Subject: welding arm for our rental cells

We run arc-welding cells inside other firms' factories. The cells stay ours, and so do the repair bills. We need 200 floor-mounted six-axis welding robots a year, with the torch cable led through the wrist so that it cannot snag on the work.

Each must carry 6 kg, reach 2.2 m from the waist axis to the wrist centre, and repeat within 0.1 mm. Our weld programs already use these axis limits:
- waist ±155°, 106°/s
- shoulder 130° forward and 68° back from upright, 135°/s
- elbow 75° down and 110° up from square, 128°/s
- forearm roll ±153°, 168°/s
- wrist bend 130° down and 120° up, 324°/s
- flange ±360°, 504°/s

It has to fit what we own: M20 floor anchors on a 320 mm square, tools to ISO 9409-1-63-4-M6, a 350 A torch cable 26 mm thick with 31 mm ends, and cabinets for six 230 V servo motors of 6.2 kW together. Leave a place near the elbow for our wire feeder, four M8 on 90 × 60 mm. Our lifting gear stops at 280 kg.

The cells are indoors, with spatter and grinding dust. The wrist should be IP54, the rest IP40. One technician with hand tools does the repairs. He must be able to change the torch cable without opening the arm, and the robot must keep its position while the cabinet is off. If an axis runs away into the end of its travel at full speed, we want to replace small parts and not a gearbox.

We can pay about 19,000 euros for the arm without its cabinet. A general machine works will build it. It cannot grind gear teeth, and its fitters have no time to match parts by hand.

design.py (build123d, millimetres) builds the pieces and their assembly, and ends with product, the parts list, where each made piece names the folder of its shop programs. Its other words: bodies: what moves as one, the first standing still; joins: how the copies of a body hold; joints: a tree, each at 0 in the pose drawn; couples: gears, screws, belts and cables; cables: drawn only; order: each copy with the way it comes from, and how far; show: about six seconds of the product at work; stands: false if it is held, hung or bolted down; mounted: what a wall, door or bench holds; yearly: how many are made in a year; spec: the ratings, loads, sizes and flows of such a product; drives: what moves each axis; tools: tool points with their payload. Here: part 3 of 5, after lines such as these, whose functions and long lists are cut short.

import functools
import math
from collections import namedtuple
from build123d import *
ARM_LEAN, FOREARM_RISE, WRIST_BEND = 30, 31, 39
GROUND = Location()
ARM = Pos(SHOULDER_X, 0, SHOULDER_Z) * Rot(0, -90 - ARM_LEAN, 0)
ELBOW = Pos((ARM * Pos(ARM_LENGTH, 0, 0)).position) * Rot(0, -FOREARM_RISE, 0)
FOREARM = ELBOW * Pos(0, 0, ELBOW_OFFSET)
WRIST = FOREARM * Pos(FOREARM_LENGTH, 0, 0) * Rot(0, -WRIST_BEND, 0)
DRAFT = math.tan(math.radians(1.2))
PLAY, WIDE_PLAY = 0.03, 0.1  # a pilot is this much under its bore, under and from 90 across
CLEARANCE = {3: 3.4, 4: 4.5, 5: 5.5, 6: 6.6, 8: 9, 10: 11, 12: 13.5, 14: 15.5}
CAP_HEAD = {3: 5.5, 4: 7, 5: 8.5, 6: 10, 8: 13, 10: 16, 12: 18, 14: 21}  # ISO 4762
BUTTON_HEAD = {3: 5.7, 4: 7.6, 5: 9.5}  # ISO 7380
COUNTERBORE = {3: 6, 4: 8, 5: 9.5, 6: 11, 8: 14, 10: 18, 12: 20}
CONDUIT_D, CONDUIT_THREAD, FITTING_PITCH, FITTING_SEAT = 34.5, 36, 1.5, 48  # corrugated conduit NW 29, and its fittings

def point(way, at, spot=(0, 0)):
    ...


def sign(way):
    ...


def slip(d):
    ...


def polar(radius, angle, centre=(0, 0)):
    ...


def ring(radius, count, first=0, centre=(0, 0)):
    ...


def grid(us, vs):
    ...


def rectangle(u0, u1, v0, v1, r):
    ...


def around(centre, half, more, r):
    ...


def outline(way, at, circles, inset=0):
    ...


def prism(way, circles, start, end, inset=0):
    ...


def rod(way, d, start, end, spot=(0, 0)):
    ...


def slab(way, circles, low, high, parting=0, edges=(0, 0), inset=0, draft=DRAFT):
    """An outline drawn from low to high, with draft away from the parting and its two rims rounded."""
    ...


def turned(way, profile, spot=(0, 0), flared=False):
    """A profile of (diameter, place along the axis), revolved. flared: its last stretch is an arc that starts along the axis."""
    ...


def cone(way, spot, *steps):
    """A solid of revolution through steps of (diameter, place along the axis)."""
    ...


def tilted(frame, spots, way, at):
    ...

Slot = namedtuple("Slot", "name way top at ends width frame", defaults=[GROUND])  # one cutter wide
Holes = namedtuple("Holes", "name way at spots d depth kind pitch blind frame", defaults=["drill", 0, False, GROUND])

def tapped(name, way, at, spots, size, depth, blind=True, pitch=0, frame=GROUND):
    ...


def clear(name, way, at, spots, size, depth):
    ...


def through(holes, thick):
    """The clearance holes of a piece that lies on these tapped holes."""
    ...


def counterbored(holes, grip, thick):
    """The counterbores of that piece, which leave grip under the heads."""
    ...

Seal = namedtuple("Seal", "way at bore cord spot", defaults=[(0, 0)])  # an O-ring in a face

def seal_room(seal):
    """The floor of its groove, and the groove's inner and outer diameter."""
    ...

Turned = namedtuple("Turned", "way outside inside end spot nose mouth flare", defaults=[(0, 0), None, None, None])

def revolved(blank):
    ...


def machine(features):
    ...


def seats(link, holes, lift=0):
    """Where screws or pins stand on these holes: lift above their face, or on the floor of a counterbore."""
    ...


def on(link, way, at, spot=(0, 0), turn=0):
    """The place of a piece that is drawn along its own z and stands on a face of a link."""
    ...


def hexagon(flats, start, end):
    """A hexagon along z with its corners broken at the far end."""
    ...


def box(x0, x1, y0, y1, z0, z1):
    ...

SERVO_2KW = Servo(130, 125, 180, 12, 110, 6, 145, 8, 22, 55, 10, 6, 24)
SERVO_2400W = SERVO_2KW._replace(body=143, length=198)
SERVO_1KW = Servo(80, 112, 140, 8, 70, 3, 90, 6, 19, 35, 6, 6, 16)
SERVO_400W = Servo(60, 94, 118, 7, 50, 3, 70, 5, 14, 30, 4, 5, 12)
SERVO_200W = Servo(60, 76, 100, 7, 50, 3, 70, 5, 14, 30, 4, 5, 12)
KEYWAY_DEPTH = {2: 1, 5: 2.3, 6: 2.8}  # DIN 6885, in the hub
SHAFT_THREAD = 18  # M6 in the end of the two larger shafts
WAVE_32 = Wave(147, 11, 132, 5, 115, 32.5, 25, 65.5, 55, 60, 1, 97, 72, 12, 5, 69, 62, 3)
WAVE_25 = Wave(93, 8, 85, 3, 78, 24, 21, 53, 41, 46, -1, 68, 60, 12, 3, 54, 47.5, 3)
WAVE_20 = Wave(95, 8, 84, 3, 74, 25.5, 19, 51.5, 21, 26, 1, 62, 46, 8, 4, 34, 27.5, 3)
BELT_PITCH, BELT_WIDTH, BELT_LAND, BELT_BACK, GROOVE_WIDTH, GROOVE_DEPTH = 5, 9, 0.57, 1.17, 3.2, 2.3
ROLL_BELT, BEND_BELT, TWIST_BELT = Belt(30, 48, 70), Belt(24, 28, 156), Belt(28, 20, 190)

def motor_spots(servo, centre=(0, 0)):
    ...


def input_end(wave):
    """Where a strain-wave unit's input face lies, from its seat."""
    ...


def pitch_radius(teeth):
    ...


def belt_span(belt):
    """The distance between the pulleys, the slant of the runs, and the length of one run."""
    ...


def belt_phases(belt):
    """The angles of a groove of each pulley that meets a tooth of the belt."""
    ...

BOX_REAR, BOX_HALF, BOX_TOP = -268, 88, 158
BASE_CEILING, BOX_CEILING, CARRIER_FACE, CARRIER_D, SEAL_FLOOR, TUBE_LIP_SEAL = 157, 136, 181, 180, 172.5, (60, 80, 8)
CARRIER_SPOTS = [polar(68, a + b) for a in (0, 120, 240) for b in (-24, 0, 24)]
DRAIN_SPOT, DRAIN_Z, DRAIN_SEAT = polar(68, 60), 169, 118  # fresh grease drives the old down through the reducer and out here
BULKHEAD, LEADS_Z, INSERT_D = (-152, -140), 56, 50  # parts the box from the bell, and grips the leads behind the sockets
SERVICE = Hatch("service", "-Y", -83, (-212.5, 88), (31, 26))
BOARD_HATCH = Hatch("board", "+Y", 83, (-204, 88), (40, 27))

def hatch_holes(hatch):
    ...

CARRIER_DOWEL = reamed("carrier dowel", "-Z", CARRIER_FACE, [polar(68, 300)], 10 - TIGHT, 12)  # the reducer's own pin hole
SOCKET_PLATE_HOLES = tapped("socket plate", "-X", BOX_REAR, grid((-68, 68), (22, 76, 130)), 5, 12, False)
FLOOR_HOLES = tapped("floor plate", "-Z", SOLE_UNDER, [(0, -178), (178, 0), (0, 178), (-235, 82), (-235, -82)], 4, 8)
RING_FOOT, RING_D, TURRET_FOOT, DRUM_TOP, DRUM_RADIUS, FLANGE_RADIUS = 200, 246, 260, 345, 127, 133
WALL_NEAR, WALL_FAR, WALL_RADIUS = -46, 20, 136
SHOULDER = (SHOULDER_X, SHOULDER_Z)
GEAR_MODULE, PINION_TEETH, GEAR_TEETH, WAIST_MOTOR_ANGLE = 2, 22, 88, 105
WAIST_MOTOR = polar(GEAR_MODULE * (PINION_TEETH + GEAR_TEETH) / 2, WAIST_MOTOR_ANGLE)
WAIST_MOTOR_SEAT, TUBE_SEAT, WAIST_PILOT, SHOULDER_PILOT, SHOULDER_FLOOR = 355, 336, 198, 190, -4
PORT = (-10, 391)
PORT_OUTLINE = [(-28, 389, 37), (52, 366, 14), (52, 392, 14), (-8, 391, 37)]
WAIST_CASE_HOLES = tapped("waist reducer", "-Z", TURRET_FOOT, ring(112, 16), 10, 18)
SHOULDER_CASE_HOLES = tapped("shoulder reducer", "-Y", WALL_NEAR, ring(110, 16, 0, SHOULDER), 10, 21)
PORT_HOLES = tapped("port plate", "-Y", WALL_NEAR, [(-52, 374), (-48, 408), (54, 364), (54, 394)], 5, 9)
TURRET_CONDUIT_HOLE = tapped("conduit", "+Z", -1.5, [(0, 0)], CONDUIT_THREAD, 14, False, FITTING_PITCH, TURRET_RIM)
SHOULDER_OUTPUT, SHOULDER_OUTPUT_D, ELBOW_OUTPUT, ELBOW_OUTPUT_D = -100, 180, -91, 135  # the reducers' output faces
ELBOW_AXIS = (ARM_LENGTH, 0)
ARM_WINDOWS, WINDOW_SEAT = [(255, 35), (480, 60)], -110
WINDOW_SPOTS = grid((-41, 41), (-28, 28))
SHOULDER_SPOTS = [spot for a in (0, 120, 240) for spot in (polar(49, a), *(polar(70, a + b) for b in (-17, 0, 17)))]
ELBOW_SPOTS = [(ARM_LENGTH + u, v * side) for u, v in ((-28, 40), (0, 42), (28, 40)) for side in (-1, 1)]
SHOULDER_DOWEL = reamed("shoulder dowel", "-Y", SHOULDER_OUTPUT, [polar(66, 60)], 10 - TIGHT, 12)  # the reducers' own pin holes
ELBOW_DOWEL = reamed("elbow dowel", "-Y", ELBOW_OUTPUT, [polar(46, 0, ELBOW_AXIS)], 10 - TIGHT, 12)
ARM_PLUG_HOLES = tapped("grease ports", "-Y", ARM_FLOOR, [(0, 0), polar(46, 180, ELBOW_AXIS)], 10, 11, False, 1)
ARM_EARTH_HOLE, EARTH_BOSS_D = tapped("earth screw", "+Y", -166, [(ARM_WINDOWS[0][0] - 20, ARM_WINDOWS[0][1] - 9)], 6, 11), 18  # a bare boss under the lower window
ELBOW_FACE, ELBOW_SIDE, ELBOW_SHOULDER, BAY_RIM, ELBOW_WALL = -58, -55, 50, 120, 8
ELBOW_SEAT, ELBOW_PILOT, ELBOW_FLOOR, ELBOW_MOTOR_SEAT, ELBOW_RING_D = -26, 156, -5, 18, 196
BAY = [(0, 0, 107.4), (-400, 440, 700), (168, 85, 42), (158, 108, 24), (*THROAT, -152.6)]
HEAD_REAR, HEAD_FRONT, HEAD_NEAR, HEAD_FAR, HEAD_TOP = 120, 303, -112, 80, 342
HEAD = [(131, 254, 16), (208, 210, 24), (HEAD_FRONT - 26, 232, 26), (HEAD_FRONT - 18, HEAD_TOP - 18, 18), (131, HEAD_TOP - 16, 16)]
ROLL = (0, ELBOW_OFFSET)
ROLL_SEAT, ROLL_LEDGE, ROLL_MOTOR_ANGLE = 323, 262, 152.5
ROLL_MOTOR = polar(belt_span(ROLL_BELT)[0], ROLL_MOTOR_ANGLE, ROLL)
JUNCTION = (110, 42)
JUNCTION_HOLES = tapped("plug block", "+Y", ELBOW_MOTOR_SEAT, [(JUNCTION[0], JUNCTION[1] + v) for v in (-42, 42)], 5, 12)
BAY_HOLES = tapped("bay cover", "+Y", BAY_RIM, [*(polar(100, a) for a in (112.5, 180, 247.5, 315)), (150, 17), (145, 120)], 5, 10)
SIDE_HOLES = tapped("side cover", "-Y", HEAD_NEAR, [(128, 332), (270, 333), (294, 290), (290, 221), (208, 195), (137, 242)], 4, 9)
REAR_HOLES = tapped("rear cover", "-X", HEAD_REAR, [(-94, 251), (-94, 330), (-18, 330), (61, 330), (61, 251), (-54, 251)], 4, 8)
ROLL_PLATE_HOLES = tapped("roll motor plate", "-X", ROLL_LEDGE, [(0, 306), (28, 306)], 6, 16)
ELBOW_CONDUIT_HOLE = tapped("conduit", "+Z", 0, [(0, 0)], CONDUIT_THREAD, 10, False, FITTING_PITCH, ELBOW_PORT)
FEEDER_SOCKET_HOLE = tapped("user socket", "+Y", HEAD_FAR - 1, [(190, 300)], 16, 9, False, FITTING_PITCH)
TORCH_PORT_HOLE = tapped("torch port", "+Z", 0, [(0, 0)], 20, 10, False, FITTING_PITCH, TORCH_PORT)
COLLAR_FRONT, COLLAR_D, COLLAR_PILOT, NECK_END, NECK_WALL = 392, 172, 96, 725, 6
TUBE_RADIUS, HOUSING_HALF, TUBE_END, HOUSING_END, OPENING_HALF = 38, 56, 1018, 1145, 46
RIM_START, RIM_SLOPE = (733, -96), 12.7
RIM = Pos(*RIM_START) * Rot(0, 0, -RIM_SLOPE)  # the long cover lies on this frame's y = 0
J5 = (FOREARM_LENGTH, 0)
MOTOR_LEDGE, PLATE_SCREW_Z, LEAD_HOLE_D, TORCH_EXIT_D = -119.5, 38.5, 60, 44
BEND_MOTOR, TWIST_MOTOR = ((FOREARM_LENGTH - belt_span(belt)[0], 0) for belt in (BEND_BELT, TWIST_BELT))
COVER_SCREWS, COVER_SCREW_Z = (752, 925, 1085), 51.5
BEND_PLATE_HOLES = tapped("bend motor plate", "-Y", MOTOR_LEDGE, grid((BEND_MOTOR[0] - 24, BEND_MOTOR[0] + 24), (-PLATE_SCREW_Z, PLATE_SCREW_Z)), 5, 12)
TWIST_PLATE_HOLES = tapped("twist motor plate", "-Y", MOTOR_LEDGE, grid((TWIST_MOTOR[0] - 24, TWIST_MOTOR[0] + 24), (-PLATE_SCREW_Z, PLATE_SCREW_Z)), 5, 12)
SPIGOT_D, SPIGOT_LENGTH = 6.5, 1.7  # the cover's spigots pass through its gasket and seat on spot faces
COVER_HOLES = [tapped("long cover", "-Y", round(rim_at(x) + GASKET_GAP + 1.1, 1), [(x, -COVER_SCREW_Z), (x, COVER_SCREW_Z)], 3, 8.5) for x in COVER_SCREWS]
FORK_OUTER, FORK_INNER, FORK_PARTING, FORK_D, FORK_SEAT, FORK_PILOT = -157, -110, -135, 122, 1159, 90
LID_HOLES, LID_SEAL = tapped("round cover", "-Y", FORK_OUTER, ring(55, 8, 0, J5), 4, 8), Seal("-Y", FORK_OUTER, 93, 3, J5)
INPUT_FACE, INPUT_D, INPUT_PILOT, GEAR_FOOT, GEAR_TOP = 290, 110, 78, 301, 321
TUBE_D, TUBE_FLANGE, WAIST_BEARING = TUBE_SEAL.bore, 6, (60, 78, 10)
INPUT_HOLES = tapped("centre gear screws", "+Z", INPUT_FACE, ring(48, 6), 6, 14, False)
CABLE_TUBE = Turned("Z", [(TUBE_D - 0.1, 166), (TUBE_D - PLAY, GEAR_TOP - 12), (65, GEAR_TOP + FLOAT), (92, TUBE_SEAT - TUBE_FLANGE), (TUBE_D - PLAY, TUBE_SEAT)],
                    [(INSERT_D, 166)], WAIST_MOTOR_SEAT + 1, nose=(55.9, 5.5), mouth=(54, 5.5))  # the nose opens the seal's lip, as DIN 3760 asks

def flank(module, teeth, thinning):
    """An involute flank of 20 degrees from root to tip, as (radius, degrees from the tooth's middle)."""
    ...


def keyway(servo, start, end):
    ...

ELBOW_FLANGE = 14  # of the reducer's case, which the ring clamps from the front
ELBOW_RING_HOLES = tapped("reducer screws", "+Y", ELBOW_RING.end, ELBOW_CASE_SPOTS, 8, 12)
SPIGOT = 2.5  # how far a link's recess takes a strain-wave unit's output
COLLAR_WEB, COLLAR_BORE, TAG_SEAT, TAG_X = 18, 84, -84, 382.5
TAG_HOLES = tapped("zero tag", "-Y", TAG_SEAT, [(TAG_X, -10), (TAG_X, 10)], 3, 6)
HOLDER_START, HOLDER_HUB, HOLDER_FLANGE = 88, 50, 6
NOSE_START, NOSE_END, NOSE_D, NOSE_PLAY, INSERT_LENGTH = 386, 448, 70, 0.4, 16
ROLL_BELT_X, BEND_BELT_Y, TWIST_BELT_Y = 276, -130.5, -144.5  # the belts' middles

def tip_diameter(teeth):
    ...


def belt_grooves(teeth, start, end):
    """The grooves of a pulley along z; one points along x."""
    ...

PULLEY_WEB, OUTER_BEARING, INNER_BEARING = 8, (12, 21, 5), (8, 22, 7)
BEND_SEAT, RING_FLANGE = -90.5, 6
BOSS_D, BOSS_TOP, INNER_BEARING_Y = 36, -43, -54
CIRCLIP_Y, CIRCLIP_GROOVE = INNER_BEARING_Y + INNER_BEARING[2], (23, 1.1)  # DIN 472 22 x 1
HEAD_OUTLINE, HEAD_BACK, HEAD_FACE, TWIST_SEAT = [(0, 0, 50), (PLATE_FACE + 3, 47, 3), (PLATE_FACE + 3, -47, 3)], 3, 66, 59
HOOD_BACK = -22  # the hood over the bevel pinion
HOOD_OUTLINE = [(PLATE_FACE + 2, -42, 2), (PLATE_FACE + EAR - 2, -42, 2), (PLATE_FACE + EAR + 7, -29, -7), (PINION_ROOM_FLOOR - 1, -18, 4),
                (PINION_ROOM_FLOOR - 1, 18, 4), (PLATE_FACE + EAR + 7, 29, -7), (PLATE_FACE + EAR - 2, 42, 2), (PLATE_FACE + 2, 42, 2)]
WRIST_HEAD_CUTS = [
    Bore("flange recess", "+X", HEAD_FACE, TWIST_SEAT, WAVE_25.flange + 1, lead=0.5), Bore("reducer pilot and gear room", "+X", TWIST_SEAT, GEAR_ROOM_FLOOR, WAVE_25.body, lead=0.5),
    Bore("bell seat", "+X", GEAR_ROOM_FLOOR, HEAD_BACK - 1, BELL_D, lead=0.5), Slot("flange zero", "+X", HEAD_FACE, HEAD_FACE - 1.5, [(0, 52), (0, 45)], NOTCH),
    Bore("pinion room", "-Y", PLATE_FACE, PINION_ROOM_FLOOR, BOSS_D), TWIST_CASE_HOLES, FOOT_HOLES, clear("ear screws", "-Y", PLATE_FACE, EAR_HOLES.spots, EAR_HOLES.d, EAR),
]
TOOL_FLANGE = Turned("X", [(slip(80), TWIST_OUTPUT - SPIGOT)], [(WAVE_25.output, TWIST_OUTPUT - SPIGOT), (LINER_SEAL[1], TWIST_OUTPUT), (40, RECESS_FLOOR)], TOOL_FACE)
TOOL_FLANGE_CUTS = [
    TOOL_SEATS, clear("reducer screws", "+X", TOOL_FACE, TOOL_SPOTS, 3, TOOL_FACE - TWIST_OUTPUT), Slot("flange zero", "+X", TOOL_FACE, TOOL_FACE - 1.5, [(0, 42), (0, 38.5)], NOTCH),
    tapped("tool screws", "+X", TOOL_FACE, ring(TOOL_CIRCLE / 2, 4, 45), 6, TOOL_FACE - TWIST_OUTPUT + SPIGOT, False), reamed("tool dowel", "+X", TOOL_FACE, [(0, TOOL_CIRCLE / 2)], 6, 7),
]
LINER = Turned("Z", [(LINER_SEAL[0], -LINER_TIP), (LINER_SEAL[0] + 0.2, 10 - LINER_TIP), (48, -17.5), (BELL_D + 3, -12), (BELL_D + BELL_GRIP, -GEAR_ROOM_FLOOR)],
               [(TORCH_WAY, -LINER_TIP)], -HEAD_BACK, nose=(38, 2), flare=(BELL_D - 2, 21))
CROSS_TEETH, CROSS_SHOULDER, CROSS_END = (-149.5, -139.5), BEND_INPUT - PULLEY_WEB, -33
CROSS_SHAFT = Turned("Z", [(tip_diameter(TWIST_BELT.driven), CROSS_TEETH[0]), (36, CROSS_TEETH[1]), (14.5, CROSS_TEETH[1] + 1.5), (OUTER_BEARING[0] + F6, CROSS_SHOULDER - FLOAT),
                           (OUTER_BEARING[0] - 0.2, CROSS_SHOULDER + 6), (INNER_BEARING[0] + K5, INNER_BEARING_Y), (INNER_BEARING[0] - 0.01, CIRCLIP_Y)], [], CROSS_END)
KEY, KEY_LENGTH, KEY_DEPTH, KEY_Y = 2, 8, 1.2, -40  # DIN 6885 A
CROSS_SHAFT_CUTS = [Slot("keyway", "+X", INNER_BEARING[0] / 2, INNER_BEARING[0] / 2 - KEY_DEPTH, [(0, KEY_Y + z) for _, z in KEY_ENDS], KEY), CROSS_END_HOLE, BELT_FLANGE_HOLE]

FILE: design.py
def make_wrist_head():
    with BuildPart() as head:
        add(prism("X", HEAD_OUTLINE, HEAD_BACK, HEAD_FACE))
        add(prism("X", HOOD_OUTLINE, HOOD_BACK, HEAD_BACK))
        machine(WRIST_HEAD_CUTS)
    return head.part


def make_tool_flange():
    with BuildPart() as flange:
        add(revolved(TOOL_FLANGE))
        machine(TOOL_FLANGE_CUTS)
    return flange.part

def make_liner():
    with BuildPart() as liner:
        add(revolved(LINER))
    return liner.part


def make_cross_shaft():
    with BuildPart() as shaft:
        add(revolved(CROSS_SHAFT))
        add(belt_grooves(TWIST_BELT.driven, *CROSS_TEETH), mode=Mode.SUBTRACT)
        machine(CROSS_SHAFT_CUTS)
    return shaft.part


# ---------------------------------------------------------------- plates, each drawn flat on z = 0
Plate = namedtuple("Plate", "thick outline windows taps", defaults=[()])
THIN, THICK, HEAVY = 3.04, 4.76, 6.35  # stock sheets


def pierced(holes):
    return [[(u, v, CLEARANCE[holes.d] / 2)] for u, v in holes.spots]


def slotted(holes, travel=3):
    """Slots along which a motor is drawn back to tension its belt."""
    return [[(u + shift, v, CLEARANCE[holes.d] / 2) for shift in (-travel, travel)] for u, v in holes.spots]


def motor_plate(servo, centre, circles, holes, thick):
    return Plate(thick, circles, [[(*centre, servo.pilot / 2 + 0.2)], *slotted(holes)], [tapped("motor screws", "+Z", thick, motor_spots(servo, centre), servo.screw, thick, False)])


def hatch_plate(hatch, *windows):
    return Plate(THIN, around(hatch.centre, hatch.half, 10.5, 5), [*pierced(hatch_holes(hatch)), *windows])


def small_holes(centre, spots):
    return [[(centre[0] + u, centre[1] + v, CLEARANCE[3] / 2)] for u, v in spots]


# Heavy-duty sockets of size 16B and 10B: cut-outs 35 x 86 and 35 x 66, screws on 32 x 103 and 32 x 83. Their pitch leaves 13 between the plugs' levers
Socket = namedtuple("Socket", "spot window screws")
POWER_SOCKET, ENCODER_SOCKET = SOCKETS = Socket((-35, 76), 86, 103), Socket((35, 76), 66, 83)


def socket_spots(socket, centre=(0, 0)):
    return [corner[:2] for corner in around(centre, (16, socket.screws / 2), 0, 0)]


def socket_window(socket, centre=(0, 0)):
    return around(centre, (17.5, socket.window / 2), 0, 3)


SOCKET_HOLES = tapped("socket screws", "-Z", 0, [spot for socket in SOCKETS for spot in socket_spots(socket, socket.spot)], 4, THICK, False)
SOCKET_PLATE = Plate(THICK, rectangle(-76, 76, 14, 138, 6), [*pierced(SOCKET_PLATE_HOLES), *(socket_window(socket, socket.spot) for socket in SOCKETS)], [SOCKET_HOLES])
USER_SOCKET, BATTERY = (-197, 100), (SERVICE.centre[0], 74)
BATTERY_HOLES = tapped("battery screws", "+Z", 0, [(-15, 0), (15, 0)], 3, 8, False)
SERVICE_PLATE = hatch_plate(SERVICE, [(*USER_SOCKET, 8.2)], *small_holes(BATTERY, BATTERY_HOLES.spots))
BOARD_SIZE, BOARD_HOLES, STANDOFF = (76, 48), grid((-33, 33), (-19, 19)), 12
BOARD_PLATE = hatch_plate(BOARD_HATCH, *small_holes(BOARD_HATCH.centre, BOARD_HOLES))  # the board comes out with it
PORT_PLATE = Plate(THICK, PORT_OUTLINE, [*pierced(PORT_HOLES), [(*PORT, 20.2)]])
PLATE_CONDUIT_HOLE = tapped("conduit", "+Z", THICK, [(0, 0)], CONDUIT_THREAD, THICK, False, FITTING_PITCH)
GLAND_PLATE = Plate(THICK, rectangle(-48, 48, -35, 35, 7), [[(u, v, CLEARANCE[5] / 2)] for u, v in WINDOW_SPOTS], [PLATE_CONDUIT_HOLE])
ROLL_PLATE_OUTLINE = [(ROLL_MOTOR[0] - 24, ROLL_MOTOR[1] - 24, 7), (ROLL_MOTOR[0] + 24, ROLL_MOTOR[1] - 24, 7), (ROLL_MOTOR[0] + 43, 284, -12),
                      (35, 302, 6), (35, 310, 6), (ROLL_MOTOR[0] - 24, ROLL_MOTOR[1] + 24, 7)]
ROLL_PLATE = motor_plate(SERVO_400W, ROLL_MOTOR, ROLL_PLATE_OUTLINE, ROLL_PLATE_HOLES, HEAVY)
BEND_PLATE = motor_plate(SERVO_200W, BEND_MOTOR, around(BEND_MOTOR, (35, OPENING_HALF), 0, 7), BEND_PLATE_HOLES, THICK)
TWIST_PLATE = motor_plate(SERVO_200W, TWIST_MOTOR, around(TWIST_MOTOR, (35, OPENING_HALF), 0, 7), TWIST_PLATE_HOLES, THICK)
FLOOR_OUTLINE = [(0, -178, 8), (0, 0, 172), (178, 0, 8), (0, 0, 172), (0, 178, 8), (0, 0, 172), (-165, 101, -14), (-260, 81, 6), (-260, -81, 6), (-165, -101, -14), (0, 0, 172)]
FLOOR_PLATE = Plate(1.52, FLOOR_OUTLINE, pierced(FLOOR_HOLES))
ROUND_COVER = Plate(THIN, [(*J5, FORK_D / 2)], pierced(LID_HOLES))
# Foam under the long cover, squeezed by 30%
GASKET_SPOTS = grid([round((x - RIM_START[0]) / math.cos(math.radians(RIM_SLOPE)), 1) for x in COVER_SCREWS], (-COVER_SCREW_Z, COVER_SCREW_Z))
GASKET_SIDE = [(30, -43.5, 4), (GASKET_SPOTS[2][0] - 12, -43.5, 4), (*GASKET_SPOTS[2], -6.5), (GASKET_SPOTS[2][0] + 12, -43.5, 4), (349, -43.5, 4)]
GASKET = Plate(2, rectangle(-1, 373, -HOUSING_HALF, HOUSING_HALF, 5),
               [GASKET_SIDE + [(u, -v, r) for u, v, r in GASKET_SIDE[::-1]], *([(*spot, SPIGOT_D / 2 - 0.25)] for spot in GASKET_SPOTS)])
ZERO_TAG = Plate(1.52, [(TAG_X - 4, -12, 3), (TAG_X + 4, -12, 3), (TAG_X + 4, 12, 3), (TAG_X - 4, 12, 3), (TAG_X - 8, 0, 1)], pierced(TAG_HOLES))


def plate_piece(plate):
    with BuildPart() as piece:
        add(prism("Z", plate.outline, 0, plate.thick))
        add([prism("Z", window, 0, plate.thick) for window in plate.windows], mode=Mode.SUBTRACT)
        machine(plate.taps)
    return piece.part


def make_socket_plate():
    return plate_piece(SOCKET_PLATE)


def make_floor_plate():
    return plate_piece(FLOOR_PLATE)


def make_service_plate():
    return plate_piece(SERVICE_PLATE)


def make_board_plate():
    return plate_piece(BOARD_PLATE)


def make_port_plate():
    return plate_piece(PORT_PLATE)


def make_gland_plate():
    return plate_piece(GLAND_PLATE)


def make_roll_motor_plate():
    return plate_piece(ROLL_PLATE)


def make_bend_motor_plate():
    return plate_piece(BEND_PLATE)


def make_twist_motor_plate():
    return plate_piece(TWIST_PLATE)


def make_round_cover():
    return plate_piece(ROUND_COVER)


def make_gasket():
    return plate_piece(GASKET)


def make_zero_tag():
    return plate_piece(ZERO_TAG)


BOARD_THICK, BOARD_SCREW_HOLE = 1.6, 3.2


def make_battery_board():
    """Feeds the six encoders from the cell while the cabinet is off"""
    with BuildPart() as board:
        with BuildSketch():
            Rectangle(*BOARD_SIZE)
            with Locations(BOARD_HOLES):
                Circle(BOARD_SCREW_HOLE / 2, mode=Mode.SUBTRACT)
        extrude(amount=BOARD_THICK)
    return board.part


# ---------------------------------------------------------------- covers
COVER_WALL, COVER_LUG = 3, 3.5
COVER_BLEND = COVER_WALL / 2  # the rear cover's inside corners, along the flutes and under the roof
COVER_TRAVEL = 0.4  # the long cover's end screws stand in slots, which take up the scatter of its shrinkage
GATE_LAND = (10, 2.5)  # a flat under the bay cover's wall, on which its gate is cut off flush
BAY_TOP, BAY_HEIGHT = [(0, 0, 104), (-490, 302, 678), (98, 62, 44), (88, 80, 26), (40, 260, -156)], 52
SIDE_HEIGHT, REAR_HEIGHT, GROMMET_D = 25, 26, 56
REAR_OUTLINE = [(-98, 254, 12), (-48, 232, -10), (*ROLL, 38), (48, 232, -10), (65, 254, 12), (65, 327, 12), (-98, 327, 12)]
COVER_PLAN, COVER_HALF = [(802, -196, 9), (930, 1290, 1500), (1076, -194, 9), (1117, -146, 5), (724, -58, 5), (765, -154, 8)], 55


def is_corner(solid, edge):
    one, other = (face.normal_at(edge @ 0.5) for face in solid.faces() if edge in face.edges())
    return one.get_angle(other) > 10


def blended(room, roof):
    """The room under a flat roof that looks this way, with its corners rounded."""
    axis = Axis((0, 0, 0), point(roof, sign(roof)))
    rim = room.faces().sort_by(axis)[0].edges()
    return room.fillet(COVER_BLEND, [edge for edge in room.edges() - rim if is_corner(room, edge)])


def fluted(shell, hollow, screw_rows, outward, spigot=0, roof=None, slotted=()):
    """A cover with a flute down its side to each screw; outward(spot) is the angle at which that flute opens."""
    lug = COVER_LUG + spigot

    def flutes(grow, lift):
        return [slab(holes.way[-1], [(*at, CAP_HEAD[holes.d] / 2 + 0.8 + grow) for at in (spot, polar(20, outward(spot), spot))],
                     *sorted(holes.at + sign(holes.way) * height for height in (lift, 130)), holes.at + sign(holes.way) * lift, draft=-0.6 * DRAFT)
                for holes in screw_rows for spot in holes.spots]

    with BuildPart() as cover:
        add(shell)
        room = hollow - flutes(2.4, -5)
        add(blended(room.solid(), roof) if roof else room, mode=Mode.SUBTRACT)
        if spigot:
            add([rod(holes.way, SPIGOT_D, holes.at, holes.at + sign(holes.way) * lug, spot) for holes in screw_rows for spot in holes.spots])
        add(flutes(0, lug), mode=Mode.SUBTRACT)
        machine([through(holes, lug) for holes in screw_rows if holes not in slotted])
        machine([Slot(holes.name, holes.way, holes.at + sign(holes.way) * lug, holes.at, [(u - COVER_TRAVEL, v), (u + COVER_TRAVEL, v)], CLEARANCE[holes.d])
                 for holes in slotted for u, v in holes.spots])
    return cover.part


def away_from(circles):
    """The way out from a spot that lies near an outline."""
    rim = outline("Z", 0, circles)

    def angle(spot):
        step = rim.closest_points(Vertex(*spot, 0))[0] - Vector(spot)
        return round(math.degrees(math.atan2(step.Y, step.X)))
    return angle


def make_bay_cover():
    knee, top = BAY_RIM + BAY_HEIGHT - 10, BAY_RIM + BAY_HEIGHT
    shell, hollow = (Solid.make_loft([outline("Y", BAY_RIM, BAY, wall), outline("Y", knee, BAY_TOP, wall)], ruled=True)
                     + slab("Y", BAY_TOP, knee, top - wall, knee, (0, 8 - wall), wall) for wall in (0, COVER_WALL + 0.5))
    land = slab("Y", rectangle(-GATE_LAND[0] / 2, GATE_LAND[0] / 2, -BAY[0][2], 2 - BAY[0][2], 0.5), BAY_RIM, BAY_RIM + GATE_LAND[1], draft=0)
    return fluted(shell + land, hollow, [BAY_HOLES], away_from(BAY))


def make_side_cover():
    shell, hollow = (slab("Y", HEAD, HEAD_NEAR - SIDE_HEIGHT + wall, HEAD_NEAR, HEAD_NEAR, (4 - wall, 0), 2.5 + wall, 0.1) for wall in (0, COVER_WALL))
    return fluted(shell, hollow, [SIDE_HOLES], away_from(HEAD))


def make_rear_cover():
    shell, hollow = (slab("X", REAR_OUTLINE, HEAD_REAR - REAR_HEIGHT + wall, HEAD_REAR, HEAD_REAR, (edge, 0), wall) for wall, edge in ((0, 4), (COVER_WALL, 0)))
    return fluted(shell - rod("X", GROMMET_D, HEAD_REAR - REAR_HEIGHT, HEAD_REAR, ROLL), hollow, [REAR_HOLES], away_from(REAR_OUTLINE), roof="-X")


def make_long_cover():
    def skin(wall):
        solid = (prism("Z", COVER_PLAN, -70, 70, wall) & RIM * slab("Y", rectangle(-100, 500, -COVER_HALF, COVER_HALF, 9), -140, 60, 60, inset=wall - 60 * DRAFT)).solid()
        return solid.fillet(4 - wall, solid.edges().filter_by(lambda e: abs(e.center().Z) > 40))

    shell, hollow = skin(0), skin(COVER_WALL)
    return fluted(shell - RIM * rod("Y", 2000, 0, 300), hollow, COVER_HOLES, lambda spot: math.copysign(90, spot[1]), SPIGOT_LENGTH, slotted=COVER_HOLES[::2])


# ---------------------------------------------------------------- bought: seals
MOTOR_SEALS = {SERVO_2KW: Seal("+Z", 0, 114, 3), SERVO_2400W: Seal("+Z", 0, 114, 3), SERVO_1KW: Seal("+Z", 0, 72, 2)}
WAIST_CASE_SEAL, CARRIER_SEAL = Seal("+Z", TURRET_FOOT, 202, 3), Seal("-Z", CARRIER_FACE, 90, 3)
SHOULDER_CASE_SEAL, ELBOW_CASE_SEAL = Seal("+Y", WALL_NEAR, 196, 3, SHOULDER), Seal("+Y", ELBOW_SEAT, 158, 2)
PLUG_RING = (10.2, 14, 1)  # DIN 7603


def groove(seal):
    floor, inner, outer = seal_room(seal)
    return turned(seal.way, [(inner, seal.at), (outer, seal.at), (outer, floor), (inner, floor)], seal.spot)


def make_o_ring(seal):
    with BuildPart() as o_ring:
        Torus((seal.bore + seal.cord) / 2, seal.cord / 2)
    return o_ring.part


def in_groove(link, seal):
    return on(link, seal.way, (seal.at + seal_room(seal)[0]) / 2, seal.spot) * make_o_ring(seal)


def make_shaft_seal(shaft, outside, width):
    """Its lip is drawn as it sits on the shaft."""
    section = [(0.2, 0), (1, 0), (1, 0.9), (0.9, 1), (0.8, 1), (0.8, 0.25), (0.3, 0.25), (0.25, 0.9), (0.1, 0.9), (0, 0.7), (0.15, 0.4)]
    with BuildPart() as seal:
        add(turned("Z", [(shaft + across * (outside - shaft), along * width) for across, along in section]))
    return seal.part


def make_washer(bore, outside, thick):
    with BuildPart() as washer:
        add(turned("Z", [(bore, 0), (outside, 0), (outside, thick), (bore, thick)]))
    return washer.part


# ---------------------------------------------------------------- bought: motors, drawn from the flange's face with the shaft along z
def motor_holes(servo):
    return clear("flange screws", "-Z", -servo.flange, motor_spots(servo), servo.screw, servo.flange)


def plug_centres(servo):
    """The keyed power and encoder plugs."""
    x = (servo.frame + servo.plug) / 2
    return Vector(x, -0.6 * servo.plug, -0.7 * servo.body), Vector(x, 0.6 * servo.plug, -(servo.body + servo.length) / 2)


def rotor_steps(servo, gap):
    """Encoder disc, brake disc, rotor and shaft as (diameter, where it starts), with gap all round."""
    neck, size = servo.shaft + 4, servo.frame
    steps = [(0.35 * size, 8 - servo.length, -1), (neck, 11 - servo.length, 1), (0.6 * size, 4 - servo.body, -1), (neck, 8 - servo.body, 1),
             (0.48 * size, 16 - servo.body, -1), (neck, -servo.flange - 6, 1)]
    return [(round(d) + 2 * gap, z + side * gap) for d, z, side in steps]


def make_motor_case(servo):
    half, corner, s = servo.frame / 2, servo.frame / 10, servo.plug
    with BuildPart() as case:
        add(prism("Z", rectangle(-half, half, -half, half, corner), -servo.body, 0))
        add([prism("Z", [(*polar(r, a), CAP_HEAD[servo.screw] / 2 + 1.5) for r in (servo.circle / 2, servo.frame)], -servo.body, -servo.flange) for a in range(45, 360, 90)], mode=Mode.SUBTRACT)
        add(slab("Z", [(0, 0, 0.43 * servo.frame)], -servo.length, -servo.body, edges=(corner / 2, 0), draft=0))
        add(cone("Z", (0, 0), (slip(servo.pilot), 0), (slip(servo.pilot), servo.proud - 0.5), (servo.pilot - 1, servo.proud)))
        add([prism("X", rectangle(p.Y - s / 2, p.Y + s / 2, p.Z - s / 2, p.Z + s / 2, s / 5), 0.32 * servo.frame, half + s) for p in plug_centres(servo)])
        steps = rotor_steps(servo, 0.5)
        add([rod("Z", d, start, stop) for (d, start), (_, stop) in zip(steps, steps[1:] + [(0, servo.proud)])], mode=Mode.SUBTRACT)
        machine([motor_holes(servo)])
        if servo in MOTOR_SEALS:
            add(groove(MOTOR_SEALS[servo]), mode=Mode.SUBTRACT)
    return case.part


def shaft_hole(servo):
    return tapped("end screw", "+Z", servo.tip, [(0, 0)], 6, SHAFT_THREAD, False)


def make_motor_rotor(servo):
    with BuildPart() as rotor:
        add(revolved(Turned("Z", rotor_steps(servo, 0) + [(servo.shaft - 0.01, servo.shoulder)], [], servo.tip)))
        add(box(0, servo.shaft / 2 + KEYWAY_DEPTH[servo.key] - 0.2, 0.01 - servo.key / 2, servo.key / 2 - 0.01, servo.shoulder + 4, servo.tip - 2))
        if servo in MOTOR_SEALS:
            machine([shaft_hole(servo)])
    return rotor.part


# ---------------------------------------------------------------- bought: cycloidal reducers with their main bearings, sizes 100C, 110E and 40E
# Each is sold whole, with a lip seal between case and carrier; discs, cranks and races are drawn as plain rings
CARRIER_THREADS = tapped("base screws", "-Z", CARRIER_FACE, CARRIER_SPOTS, 12, 22, False)
SHOULDER_THREADS = tapped("arm screws", "-Y", SHOULDER_OUTPUT, SHOULDER_SPOTS, 12, 18, False)
ELBOW_THREADS = tapped("arm screws", "-Y", ELBOW_OUTPUT, ELBOW_SPOTS, 14, 24, False)
SHOULDER_FLANGE, RACE_GAP = 28, 0.1
SCALLOP_DEPTH, SCALLOP_CIRCLE, SCALLOP_D = 9, 116, 32  # the bright ring's lower edge is scalloped round its screw heads
WAIST_PINS, SHOULDER_PINS, ELBOW_PINS = (214, 246), (-72, -36), (-62, -32)
SHOULDER_CASE_SEATS = counterbored(SHOULDER_CASE_HOLES, 17, SHOULDER_FLANGE)
InputGear = namedtuple("InputGear", "servo d end seat")  # from the motor's face
SHOULDER_GEAR, ELBOW_GEAR = InputGear(SERVO_2400W, 34, 108, 100), InputGear(SERVO_1KW, 30, 96, 80)


def races(d, start, first, last, gap):
    """The bore of a case or the outside of its carrier: a main bearing on each side of the pin ring."""
    return [(d + gap, start), (d - 14 + gap, first + gap / 2), (d + gap, last - gap / 2)]


def make_waist_case():
    foot = RING_FOOT - SCALLOP_DEPTH
    with BuildPart() as case:
        add(revolved(Turned("Z", [(RING_D, foot), (slip(WAIST_PILOT), TURRET_FOOT)], races(CARRIER_D, foot, *WAIST_PINS, RACE_GAP), TURRET_FOOT + 6)))
        add([rod("Z", SCALLOP_D, foot, RING_FOOT, spot) for spot in ring(SCALLOP_CIRCLE, len(WAIST_CASE_HOLES.spots))], mode=Mode.SUBTRACT)
        machine([through(WAIST_CASE_HOLES, TURRET_FOOT - RING_FOOT)])
        add(groove(WAIST_CASE_SEAL), mode=Mode.SUBTRACT)
    return case.part


def make_waist_carrier():
    with BuildPart() as carrier:
        add(revolved(Turned("Z", races(CARRIER_D, CARRIER_FACE, *WAIST_PINS, -WIDE_PLAY), [(66, CARRIER_FACE), (82, 236)], TURRET_FOOT + 4)))
        machine([CARRIER_THREADS, CARRIER_DOWEL, Holes("grease way", "-Z", CARRIER_FACE, [DRAIN_SPOT], 9, TURRET_FOOT + 4 - CARRIER_FACE)])
        add(groove(CARRIER_SEAL), mode=Mode.SUBTRACT)
    return carrier.part


def make_waist_input():
    with BuildPart() as sleeve:
        add(revolved(Turned("Z", [(81, 236.5), (INPUT_D, TURRET_FOOT + 10), (INPUT_PILOT - PLAY, INPUT_FACE)], [(66, 236.5)], INPUT_FACE + 3)))
        machine([INPUT_HOLES])
    return sleeve.part


def make_shoulder_case():
    front = SHOULDER_OUTPUT + 6
    with BuildPart() as case:
        add(revolved(Turned("Y", [(200, front), (244, WALL_NEAR - SHOULDER_FLANGE), (slip(SHOULDER_PILOT), WALL_NEAR)],
                            races(SHOULDER_OUTPUT_D, front, *SHOULDER_PINS, RACE_GAP), SHOULDER_FLOOR - 6, SHOULDER)))
        machine([SHOULDER_CASE_SEATS, through(SHOULDER_CASE_HOLES, SHOULDER_FLANGE)])
        add(groove(SHOULDER_CASE_SEAL), mode=Mode.SUBTRACT)
    return case.part


def make_shoulder_output():
    with BuildPart() as output:
        add(revolved(Turned("Y", races(SHOULDER_OUTPUT_D, SHOULDER_OUTPUT, *SHOULDER_PINS, -WIDE_PLAY), [(SHOULDER_GEAR.d + 2, SHOULDER_OUTPUT)], SHOULDER_FLOOR - 8)))
        machine([SHOULDER_THREADS, SHOULDER_DOWEL])
    return output.part


def make_elbow_case():
    front = ELBOW_OUTPUT + 6
    with BuildPart() as case:
        add(revolved(Turned("Y", [(ELBOW_PILOT, front), (190, ELBOW_SEAT - ELBOW_FLANGE), (slip(ELBOW_PILOT), ELBOW_SEAT)],
                            races(ELBOW_OUTPUT_D, front, *ELBOW_PINS, RACE_GAP), ELBOW_FLOOR - 5)))
        machine([through(ELBOW_RING_HOLES, ELBOW_FLANGE)])
        add(groove(ELBOW_CASE_SEAL), mode=Mode.SUBTRACT)
    return case.part


def make_elbow_output():
    with BuildPart() as output:
        add(revolved(Turned("Y", races(ELBOW_OUTPUT_D, ELBOW_OUTPUT, *ELBOW_PINS, -WIDE_PLAY), [(ELBOW_GEAR.d + 2, ELBOW_OUTPUT)], ELBOW_FLOOR - 9, ELBOW_AXIS)))
        machine([ELBOW_THREADS, ELBOW_DOWEL, Holes("grease way", "-Y", ELBOW_OUTPUT, ARM_PLUG_HOLES.spots[1:], 9, 80)])
    return output.part


def make_input_gear(gear):
    servo = gear.servo
    with BuildPart() as shaft:
        add(revolved(Turned("Z", [(gear.d, servo.shoulder), (gear.d - 10, gear.end - 20)], [(servo.shaft, servo.shoulder), (CLEARANCE[6], servo.tip + 1), (COUNTERBORE[6], gear.seat)], gear.end)))
        add(keyway(servo, servo.shoulder, servo.tip + 1), mode=Mode.SUBTRACT)
    return shaft.part


# ---------------------------------------------------------------- bought: strain-wave units, drawn from their seat with the output along z
# Each is sold closed and greased; splines, bearings and seals are drawn as plain rings
def output_threads(wave):
    return tapped("output", "+Z", wave.face, ring(wave.out_circle / 2, wave.out_count), wave.out_screw, 1.5 * wave.out_screw + 0.5, False)


def input_threads(wave):
    return tapped("input", "-Z", input_end(wave), ring(wave.end_circle / 2, 6), wave.end_screw, wave.end_screw + 2, False)


def make_wave_case(wave):
    with BuildPart() as case:
        add(revolved(Turned("Z", [(slip(wave.body), -wave.depth), (wave.flange, 0), (wave.body, wave.thick)], [(wave.shaft + 0.9, -wave.depth), (wave.output + 0.9, 2)], wave.face - SPIGOT - 0.5)))
        machine([clear("flange screws", "+Z", wave.thick, ring(wave.circle / 2, 12), wave.screw, wave.thick)])
    return case.part


def make_wave_output(wave):
    with BuildPart() as output:
        add(revolved(Turned("Z", [(slip(wave.output), 2.3)], [(wave.shaft + 0.9, 2.3)], wave.face)))
        machine([output_threads(wave)])
    return output.part


def make_wave_input(wave):
    with BuildPart() as shaft:
        add(revolved(Turned("Z", [(wave.end - PLAY, input_end(wave)), (wave.shaft, -wave.depth - 0.4)], [(wave.bore, input_end(wave))], wave.face + wave.proud)))
        machine([input_threads(wave)])
    return shaft.part


# ---------------------------------------------------------------- bought: belts, pulleys, bevel gears and bearings
MotorPulley = namedtuple("MotorPulley", "servo teeth middle hub")  # middle: from the motor's face; hub: 1 outboard, -1 inboard
ROLL_MOTOR_FACE = ROLL_LEDGE - HEAVY
ROLL_DRIVER = MotorPulley(SERVO_400W, ROLL_BELT.driver, ROLL_BELT_X - ROLL_MOTOR_FACE, -1)
BEND_DRIVER = MotorPulley(SERVO_200W, BEND_BELT.driver, MOTOR_LEDGE - BEND_BELT_Y, 1)
TWIST_DRIVER = MotorPulley(SERVO_200W, TWIST_BELT.driver, MOTOR_LEDGE - TWIST_BELT_Y, -1)
PULLEY_FACE, PULLEY_RIM, HUB_D, HUB_LENGTH, SET_SCREW_LENGTH = 11, 1.5, 27, 8, 6
BEVEL_MODULE, BEVEL_PINION_TEETH, BEVEL_GEAR_TEETH, BEVEL_FACE, BEVEL_THINNING = 1.5, 20, 50, 6, 0.12
BEVEL_SHIM, END_WASHER = (8.1, 14, 0.5), (3.2, 12, 1)  # one shim, DIN 988, serves every wrist: the thinned teeth take up the scatter of the gears' places
BEVEL_BACK, BEVEL_WEB, PINION_TOE = TWIST_SEAT + input_end(WAVE_25), 4, -CROSS_END - 0.5
BEVEL_HOLES = clear("input screws", "-Z", BEVEL_BACK - BEVEL_WEB, ring(WAVE_25.end_circle / 2, 6), WAVE_25.end_screw, BEVEL_WEB)


def set_hole(pulley):
    z = pulley.middle + pulley.hub * (PULLEY_FACE / 2 + PULLEY_RIM + HUB_LENGTH / 2)
    return tapped("set screw", "+Y", HUB_D / 2, [(0, z)], 4, (HUB_D - pulley.servo.shaft) / 2 + 1, False)


def make_motor_pulley(pulley):
    low, high = pulley.middle - PULLEY_FACE / 2, pulley.middle + PULLEY_FACE / 2
    tips, root = tip_diameter(pulley.teeth), high + PULLEY_RIM if pulley.hub > 0 else low - PULLEY_RIM
    with BuildPart() as wheel:
        add(rod("Z", tips, low, high))
        add(belt_grooves(pulley.teeth, low, high), mode=Mode.SUBTRACT)
        add([rod("Z", round(tips + 5), z, z + PULLEY_RIM) for z in (low - PULLEY_RIM, high)])
        add(rod("Z", HUB_D, root, root + pulley.hub * HUB_LENGTH))
        add([rod("Z", pulley.servo.shaft, 0, 40), keyway(pulley.servo, 0, 40)], mode=Mode.SUBTRACT)
        machine([set_hole(pulley)])
    return wheel.part


def make_belt(belt):
    """Drawn about the motor's pulley, with the other along x."""
    centres, slant, run = belt_span(belt)
    r1, r2, top = pitch_radius(belt.driver), pitch_radius(belt.driven), 90 - math.degrees(slant)
    wrap, sunk_by = 2 * math.radians(top) * r2, BELT_LAND + GROOVE_DEPTH - GROOVE_WIDTH / 2

    def tooth(s):
        if s < run:
            return polar(s, top - 90, polar(r1 - sunk_by, top))
        if s < run + wrap:
            return polar(r2 - sunk_by, top - math.degrees((s - run) / r2), (centres, 0))
        if s < 2 * run + wrap:
            return polar(s - run - wrap, -top - 90, polar(r2 - sunk_by, -top, (centres, 0)))
        return polar(r1 - sunk_by, -top - math.degrees((s - 2 * run - wrap) / r1))

    wheels = [(0, 0, r1), (centres, 0, r2)]
    with BuildPart() as loop:
        with BuildSketch(Plane.XY.offset(-BELT_WIDTH / 2)):
            add(Face(outline("Z", 0, wheels, -BELT_BACK), [outline("Z", 0, wheels, BELT_LAND)]))
            with Locations([tooth(BELT_PITCH * (k + 0.5)) for k in range(belt.teeth)]):
                Circle(GROOVE_WIDTH / 2 - 0.1)
        extrude(amount=BELT_WIDTH)
    return loop.part


def bevel_teeth(teeth, mate, first):
    """Straight teeth about z with their apex at the origin, and the toe and heel of their root cone as (diameter, z)."""
    radius, height = BEVEL_MODULE * teeth / 2, BEVEL_MODULE * mate / 2
    angle, shrink = math.atan2(radius, height), 1 - BEVEL_FACE / math.hypot(radius, height)
    back, virtual = Vector(math.cos(angle), 0, -math.sin(angle)), radius / math.cos(angle)
    side = [polar(r, a) for r, a in flank(BEVEL_MODULE, teeth / math.cos(angle), BEVEL_THINNING)[::2]]
    side[0] = (side[0][0] - 0.3, side[0][1])
    heel = [Vector(radius, way * v, height) + back * (u - virtual) for way, points in ((1, side), (-1, side[::-1])) for u, v in points]
    tooth = Solid.make_loft([Wire.make_polygon([p * k for p in heel]) for k in (shrink, 1)], ruled=True)
    root = Vector(radius, 0, height) - back * 1.25 * BEVEL_MODULE
    return [Rot(0, 0, 360 * (k + first) / teeth) * tooth for k in range(teeth)], (2 * root.X * shrink, root.Z * shrink), (2 * root.X, root.Z)

def make_bevel_pinion():
    teeth, toe, heel = bevel_teeth(BEVEL_PINION_TEETH, BEVEL_GEAR_TEETH, 0)
    bore, back = INNER_BEARING[0] + 0.01, -CIRCLIP_Y - BEVEL_SHIM[2]
    with BuildPart() as pinion:
        add(turned("Z", [(bore, PINION_TOE), (toe[0] - 2, PINION_TOE), toe, heel, (heel[0], 41.5), (12, 41.5), (12, back), (bore, back)]))
        add(teeth)
        add(box(0, bore / 2 + KEYWAY_DEPTH[KEY], -KEY / 2 - 0.01, KEY / 2 + 0.01, PINION_TOE, back), mode=Mode.SUBTRACT)
    return pinion.part


def make_key():
    with BuildPart() as key:
        with BuildSketch():
            SlotOverall(KEY_LENGTH, KEY)
        extrude(amount=KEY)
        chamfer(key.faces().sort_by(Axis.Z)[0].edges() + key.faces().sort_by(Axis.Z)[-1].edges(), 0.2)
    return key.part


def make_bevel_gear():
    teeth, toe, heel = bevel_teeth(BEVEL_GEAR_TEETH, BEVEL_PINION_TEETH, 0.5)
    with BuildPart() as gear:
        add(turned("Z", [(WAVE_25.bore, BEVEL_HOLES.at), (58, BEVEL_HOLES.at), (58, toe[1]), toe, heel, (heel[0], BEVEL_BACK + 3),
                         (WAVE_25.end, BEVEL_BACK + 3), (WAVE_25.end, BEVEL_BACK), (WAVE_25.bore, BEVEL_BACK)]))
        add(teeth)
        machine([BEVEL_HOLES])
    return gear.part


def raceway(bore, outside, width, gap):
    """The inner ring's rim with its groove, or with gap the line that the balls leave."""
    rim, depth = bore + 0.32 * (outside - bore) + 2 * gap, 0.1 * (outside - bore)
    return [(rim, 0.3 * width + gap), (rim - depth, 0.35 * width + gap), (rim - depth, 0.65 * width - gap), (rim, 0.7 * width - gap)]


def make_inner_ring(bore, outside, width):
    race = raceway(bore, outside, width, 0)
    with BuildPart() as inner:
        add(turned("Z", [(bore, 0), (race[0][0], 0), *race, (race[0][0], width), (bore, width)]))
    return inner.part


def make_outer_ring(bore, outside, width):
    """With its balls and seals, as one ring"""
    balls, land = raceway(bore, outside, width, 0.1), bore + 0.66 * (outside - bore)
    with BuildPart() as outer:
        add(turned("Z", [(land, 0), (outside, 0), (outside, width), (land, width), (land, width - 0.3), (balls[0][0], width - 0.3), *balls[::-1], (balls[0][0], 0.3), (land, 0.3)]))
    return outer.part


def make_circlip():
    with BuildPart() as clip:
        with BuildSketch():
            Circle(CIRCLIP_GROOVE[0] / 2)
            with Locations((0.4, 0)):
                Circle(9.4, mode=Mode.SUBTRACT)
            with Locations((10, 0)):
                Rectangle(8, 5, mode=Mode.SUBTRACT)
        extrude(amount=1)
    return clip.part


# ---------------------------------------------------------------- bought: fittings and electrics
Gland = namedtuple("Gland", "thread length flats height bore")
CONDUIT_FITTING, HOSE_PORT, TORCH_FITTING = Gland(CONDUIT_THREAD, 9, 41, 34, 30), Gland(40, 10, 45, 24, 28), Gland(20, 8, 36, 30, 14)
USER_PLUG = Gland(16, 12, 19, 6, 0)
BLOCK_SIZE, BLOCK_EAR = (30, 70, 78), 8


def make_gland(gland):
    g, collar = gland, gland.height / 4
    with BuildPart() as body:
        add([hexagon(g.flats, 0, collar), hexagon(g.flats, collar + 1, 0.8 * g.height)])
        add(cone("Z", (0, 0), (g.thread - 1.4, -g.length), (g.thread, 0.7 - g.length), (g.thread, 1), (0.92 * g.flats, 1), (0.92 * g.flats, 0.9 * g.height), (0.8 * g.flats, g.height)))
        add(rod("Z", g.bore, -g.length, g.height), mode=Mode.SUBTRACT)
    return body.part


def make_locknut(thread, flats, height):
    with BuildPart() as nut:
        add(hexagon(flats, 0, height))
        add(rod("Z", thread, 0, height), mode=Mode.SUBTRACT)
    return nut.part


def make_user_socket():
    with BuildPart() as socket:
        add(hexagon(USER_PLUG.flats, 0, 3))
        add([rod("Z", USER_PLUG.thread, -USER_PLUG.length, 0), rod("Z", 15, 3, USER_PLUG.height)])
        add(turned("Z", [(8.4, -3), (12, -3), (12, USER_PLUG.height), (8.4, USER_PLUG.height)]), mode=Mode.SUBTRACT)
        add([rod("Z", 1, -3, USER_PLUG.height, spot) for spot in [(0, 0), *ring(2.75, 7)]], mode=Mode.SUBTRACT)
    return socket.part


def make_socket(socket):
    """Bulkhead housing with its insert and the pegs for the plug's locking levers"""
    half = socket.window / 2
    with BuildPart() as housing:
        add(prism("Z", around((0, 0), (21.5, socket.screws / 2 + 5), 0, 4), 0, 4))
        add(prism("Z", around((0, 0), (21.5, half + 3), 0, 5), 4, 22))
        add(prism("Z", socket_window(socket), -16, 0, 0.5))
        add([rod("X", 5, -24, 24, (y, 15)) for y in (13 - half, half - 13)])
        add(prism("Z", socket_window(socket), 10, 22), mode=Mode.SUBTRACT)
        machine([clear("screws", "+Z", 4, socket_spots(socket), 4, 4)])
    return housing.part


def make_power_socket():
    """It carries the pins, so that the cabinet's live plug has the shrouded contacts"""
    with BuildPart() as socket:
        add(make_socket(POWER_SOCKET))
        with BuildSketch(Plane.XY.offset(10)):
            with Locations((0, 27)), GridLocations(11, 14, 3, 2):
                Circle(2)
            with Locations((0, -14)), GridLocations(7.5, 9, 4, 6):
                Circle(1.25)
        extrude(amount=9)
    return socket.part


def make_encoder_socket():
    with BuildPart() as socket:
        add(make_socket(ENCODER_SOCKET))
        with Locations((0, 0, 10)), GridLocations(4.8, 8, 6, 7):
            Hole(1.2, 8)
    return socket.part


def make_battery():
    with BuildPart() as pack:
        add(prism("Z", rectangle(-28.5, 28.5, -9, 9, 2), -18, 0))
        add(rod("X", 14.5, -25, 25, (0, -17)))
        machine([BATTERY_HOLES])
    return pack.part


def make_plug_block():
    """The keyed plugs where the two trunks part into the leads of the four upper motors"""
    x, z = JUNCTION
    wide, long, high = BLOCK_SIZE
    with BuildPart() as block:
        add(prism("Y", rectangle(x - 7, x + 7, z - 48, z + 48, 3), ELBOW_MOTOR_SEAT + BLOCK_EAR / 2, ELBOW_MOTOR_SEAT + BLOCK_EAR))
        add([rod("Y", 11, ELBOW_MOTOR_SEAT, ELBOW_MOTOR_SEAT + BLOCK_EAR, spot) for spot in JUNCTION_HOLES.spots])
        add(prism("Y", rectangle(x - wide / 2, x + wide / 2, z - long / 2, z + long / 2, 3), ELBOW_MOTOR_SEAT + BLOCK_EAR, ELBOW_MOTOR_SEAT + high))
        machine([through(JUNCTION_HOLES, BLOCK_EAR)])
    return block.part


def make_ring_terminal():
    with BuildPart() as terminal:
        add(prism("Z", [(0, 0, 6), (-14, 0, 2.5)], 0, 1))
        add(rod("X", 6, -22, -13, (0, 3)))
        add(rod("Z", 6.4, 0, 1), mode=Mode.SUBTRACT)
    return terminal.part


def make_standoff():
    with BuildPart() as standoff:
        add(hexagon(5.5, 0, STANDOFF))
        add(rod("Z", 3, 0, STANDOFF), mode=Mode.SUBTRACT)
    return standoff.part


# Rubber inserts grip the leads and keep spatter out
Insert = namedtuple("Insert", "d grip length holes")  # grip: over its bore, which squeezes the rubber
# Screened robot cables, by their angle in the insert, their diameter and their distance from its middle
Lead = namedtuple("Lead", "angle d radius", defaults=[15])
WAIST_POWER, WAIST_ENCODER, SHOULDER_POWER, SHOULDER_ENCODER = Lead(205, 12), Lead(60, 7), Lead(145, 12), Lead(325, 7)
POWER_TRUNK, SIGNAL_TRUNK, USER_LEAD, ARM_EARTH = TRUNKS = Lead(272, 15), Lead(15, 12), Lead(100, 6), Lead(0, 4, 0)
BEND_POWER, TWIST_POWER, TWIST_ENCODER, BEND_ENCODER = WRIST_LEADS = [Lead(angle, d, 24.5) for angle, d in ((245, 7), (200, 7), (160, 6), (115, 6))]
LEAD_BUSH, INSERT_LEAD = (35.1, 39, INSERT_LENGTH), 2  # it backs the rubber, and is free on the guide tube
WAIST_INSERT = Insert(INSERT_D, 1.8, INSERT_LENGTH, [(polar(lead.radius, lead.angle), lead.d) for lead in (WAIST_POWER, WAIST_ENCODER, SHOULDER_POWER, SHOULDER_ENCODER, *TRUNKS)])
WRIST_INSERT = Insert(LEAD_HOLE_D, 2.4, INSERT_LENGTH, [*((polar(lead.radius, lead.angle), lead.d) for lead in WRIST_LEADS), ((0, 0), LEAD_BUSH[1] - 0.6)])
PORT_BUNG = Insert(TORCH_FITTING.bore, 2.1, 10, [])  # closes the torch port until a hose is fitted


def make_insert(insert):
    """The slits by which it goes over the leads are left out"""
    with BuildPart() as plug:
        add(cone("Z", (0, 0), (insert.d - 1, 0), *((insert.d + insert.grip, at) for at in (INSERT_LEAD, insert.length - INSERT_LEAD)), (insert.d - 1, insert.length)))
        for spot, d in insert.holes:
            add(rod("Z", d, 0, insert.length, spot), mode=Mode.SUBTRACT)
    return plug.part


def make_grommet():
    """It closes the rear cover round the tube holder."""
    bore = HOLDER_HUB + 0.1
    with BuildPart() as grommet:
        add(turned("Z", [(bore + 1, -2), (GROMMET_D + 6, -2), (GROMMET_D + 6, 0), (GROMMET_D, 0), (GROMMET_D, COVER_WALL), (GROMMET_D + 1.6, COVER_WALL),
                         (GROMMET_D - 1, COVER_WALL + 2), (bore, COVER_WALL + 2), (bore, -1)]))
    return grommet.part


def make_buffer(buffer):
    """Polyurethane, bonded to a steel foot with a stud."""
    d, height, stud = buffer
    with BuildPart() as pad:
        add(cone("Z", (0, 0), (stud - 1, -stud), (stud, 0.5 - stud), (stud, 0), (d, 0), (d, height)))
        fillet(pad.edges().sort_by(Axis.Z)[-1], 3)
    return pad.part


def make_grease_plug():
    with BuildPart() as plug:
        add(cone("Z", (0, 0), (9, -8), (10, -7.5), (10, 0), (14, 0), (14, 3)))
        add(hexagon(5, 3, -2), mode=Mode.SUBTRACT)
    return plug.part


WASHER = {5: (5.3, 10, 1), 6: (6.4, 12, 1.6)}  # ISO 7089
SOCKET_FLATS = {3: 2.5, 4: 3, 5: 4, 6: 5, 8: 6, 10: 8, 12: 10, 14: 12}


def make_screw(size, length, button=False):
    head = BUTTON_HEAD[size] if button else CAP_HEAD[size]
    top = [(head, 0.08 * size), (0.9 * head, 0.22 * size), (0.5 * head, 0.55 * size)] if button else [(head, 0.9 * size), (head - 0.2 * size, size)]
    with BuildPart() as screw:
        add(cone("Z", (0, 0), (size - 1, -length), (size, 0.5 - length), (size, 0), (head, 0), *top))
        with BuildSketch(Plane.XY.offset(top[-1][1])):
            RegularPolygon(SOCKET_FLATS[size] * (0.4 if button else 0.5), 6, major_radius=False)
        extrude(amount=-0.55 * top[-1][1], mode=Mode.SUBTRACT)
    return screw.part


def make_set_screw(size, length, tip=0.5):
    with BuildPart() as screw:
        add(cone("Z", (0, 0), (size - 2 * tip, -length), (size, tip - length), (size, 0)))
        add(hexagon(size / 2, 0, -size / 2), mode=Mode.SUBTRACT)
    return screw.part


def make_dowel(d, length):
    with BuildPart() as dowel:
        add(cone("Z", (0, 0), (0.8 * d, 0), (d, 0.1 * d), (d, length - 0.1 * d), (0.8 * d, length)))
    return dowel.part


# ---------------------------------------------------------------- places
WAIST_MOTOR_AT = on(GROUND, "-Z", WAIST_MOTOR_SEAT, WAIST_MOTOR)
WAIST_ROTOR_AT = WAIST_MOTOR_AT * Rot(0, 0, 180 / PINION_TEETH - WAIST_MOTOR_ANGLE - 180)
WAIST_INPUT_AT = Rot(0, 0, WAIST_MOTOR_ANGLE)
WAIST_BEARING_AT = Pos(0, 0, GEAR_TOP - WAIST_BEARING[2])
SHOULDER_MOTOR_AT = on(GROUND, "-Y", WALL_FAR, SHOULDER, 180)
ELBOW_MOTOR_AT = on(ELBOW, "-Y", ELBOW_MOTOR_SEAT, turn=-90)
ROLL_UNIT_AT = on(ELBOW, "+X", ROLL_SEAT, ROLL)
ROLL_INPUT_AT = ROLL_UNIT_AT * Rot(0, 0, ROLL_MOTOR_ANGLE + 180 + belt_phases(ROLL_BELT)[1])
ROLL_PULLEY_AT = ROLL_INPUT_AT * Pos(0, 0, input_end(WAVE_32))
ROLL_MOTOR_AT = on(ELBOW, "+X", ROLL_MOTOR_FACE, ROLL_MOTOR)
ROLL_ROTOR_AT = ROLL_MOTOR_AT * Rot(0, 0, ROLL_MOTOR_ANGLE + 180 + belt_phases(ROLL_BELT)[0])
BEND_UNIT_AT = on(FOREARM, "+Y", BEND_SEAT, J5)
BEND_INPUT_AT = BEND_UNIT_AT * Rot(0, 0, belt_phases(BEND_BELT)[1])
BEND_PULLEY_AT = BEND_INPUT_AT * Pos(0, 0, input_end(WAVE_20))
BEND_MOTOR_AT, TWIST_MOTOR_AT = (on(FOREARM, "-Y", MOTOR_LEDGE, spot, 180) for spot in (BEND_MOTOR, TWIST_MOTOR))
BEND_ROTOR_AT = BEND_MOTOR_AT * Rot(0, 0, 180 - belt_phases(BEND_BELT)[0])
TWIST_ROTOR_AT = TWIST_MOTOR_AT * Rot(0, 0, 180 - belt_phases(TWIST_BELT)[0])
CROSS_SHAFT_AT = on(FOREARM, "+Y", 0, J5, belt_phases(TWIST_BELT)[1])
BEVEL_TURN = belt_phases(TWIST_BELT)[1] + WRIST_BEND
BEVEL_PINION_AT = on(WRIST, "-Y", 0, turn=-BEVEL_TURN)
BEVEL_GEAR_AT = on(WRIST, "+X", 0, turn=BEVEL_TURN * BEVEL_PINION_TEETH / BEVEL_GEAR_TEETH)
TWIST_UNIT_AT = on(WRIST, "+X", TWIST_SEAT, turn=15)
OUTER_BEARING_AT, INNER_BEARING_AT = on(WRIST, "+Y", CROSS_SHOULDER), on(WRIST, "+Y", INNER_BEARING_Y)
SOCKET_PLATE_AT, SERVICE_PLATE_AT = on(GROUND, "+X", BOX_REAR - THICK), on(GROUND, "-Y", SERVICE.at)
SOCKETS_AT = [on(GROUND, "-X", BOX_REAR - THICK, socket.spot) for socket in SOCKETS]
FEEDER_SOCKET_AT, ARM_EARTH_AT = seats(ELBOW, FEEDER_SOCKET_HOLE)[0], seats(ARM, ARM_EARTH_HOLE)[0] * Rot(0, 0, 90)
TORCH_PORT_AT = seats(ELBOW, TORCH_PORT_HOLE)[0]
BATTERY_AT = SERVICE_PLATE_AT * Pos(*BATTERY)
BOARD_AT = on(GROUND, "-Y", BOARD_HATCH.at - STANDOFF, BOARD_HATCH.centre)
BASE_INSERT_AT = Pos((sum(BULKHEAD) - WAIST_INSERT.length) / 2, 0, LEADS_Z) * Rot(0, 90, 0) * Rot(0, 0, 60)
TUBE_INSERT_AT, WRIST_INSERT_AT = Pos(0, 0, CABLE_TUBE.end - WAIST_INSERT.length), on(FOREARM, "+X", NECK_END + 2)
NOSE_INSERT_AT = on(FOREARM, "+X", NOSE_END - INSERT_LENGTH, turn=90)
GLAND_PLATES_AT = [on(ARM, "+Y", WINDOW_SEAT, spot) for spot in ARM_WINDOWS]
FITTINGS_AT = seats(GROUND, TURRET_CONDUIT_HOLE) + [seats(plate, PLATE_CONDUIT_HOLE)[0] for plate in GLAND_PLATES_AT] + seats(ELBOW, ELBOW_CONDUIT_HOLE)


def sizes(piece):
    return [int(number) for number in piece.split()[-1].lstrip("M").split("x")]


def motor_screws(place, servo):
    return seats(place, motor_holes(servo))


def case_screws(place, wave):
    return tilted(place, ring(wave.circle / 2, 12), "+Z", wave.thick)


def set_screw(place, pulley):
    return seats(place, set_hole(pulley), pulley.servo.shaft / 2 + SET_SCREW_LENGTH - HUB_D / 2)
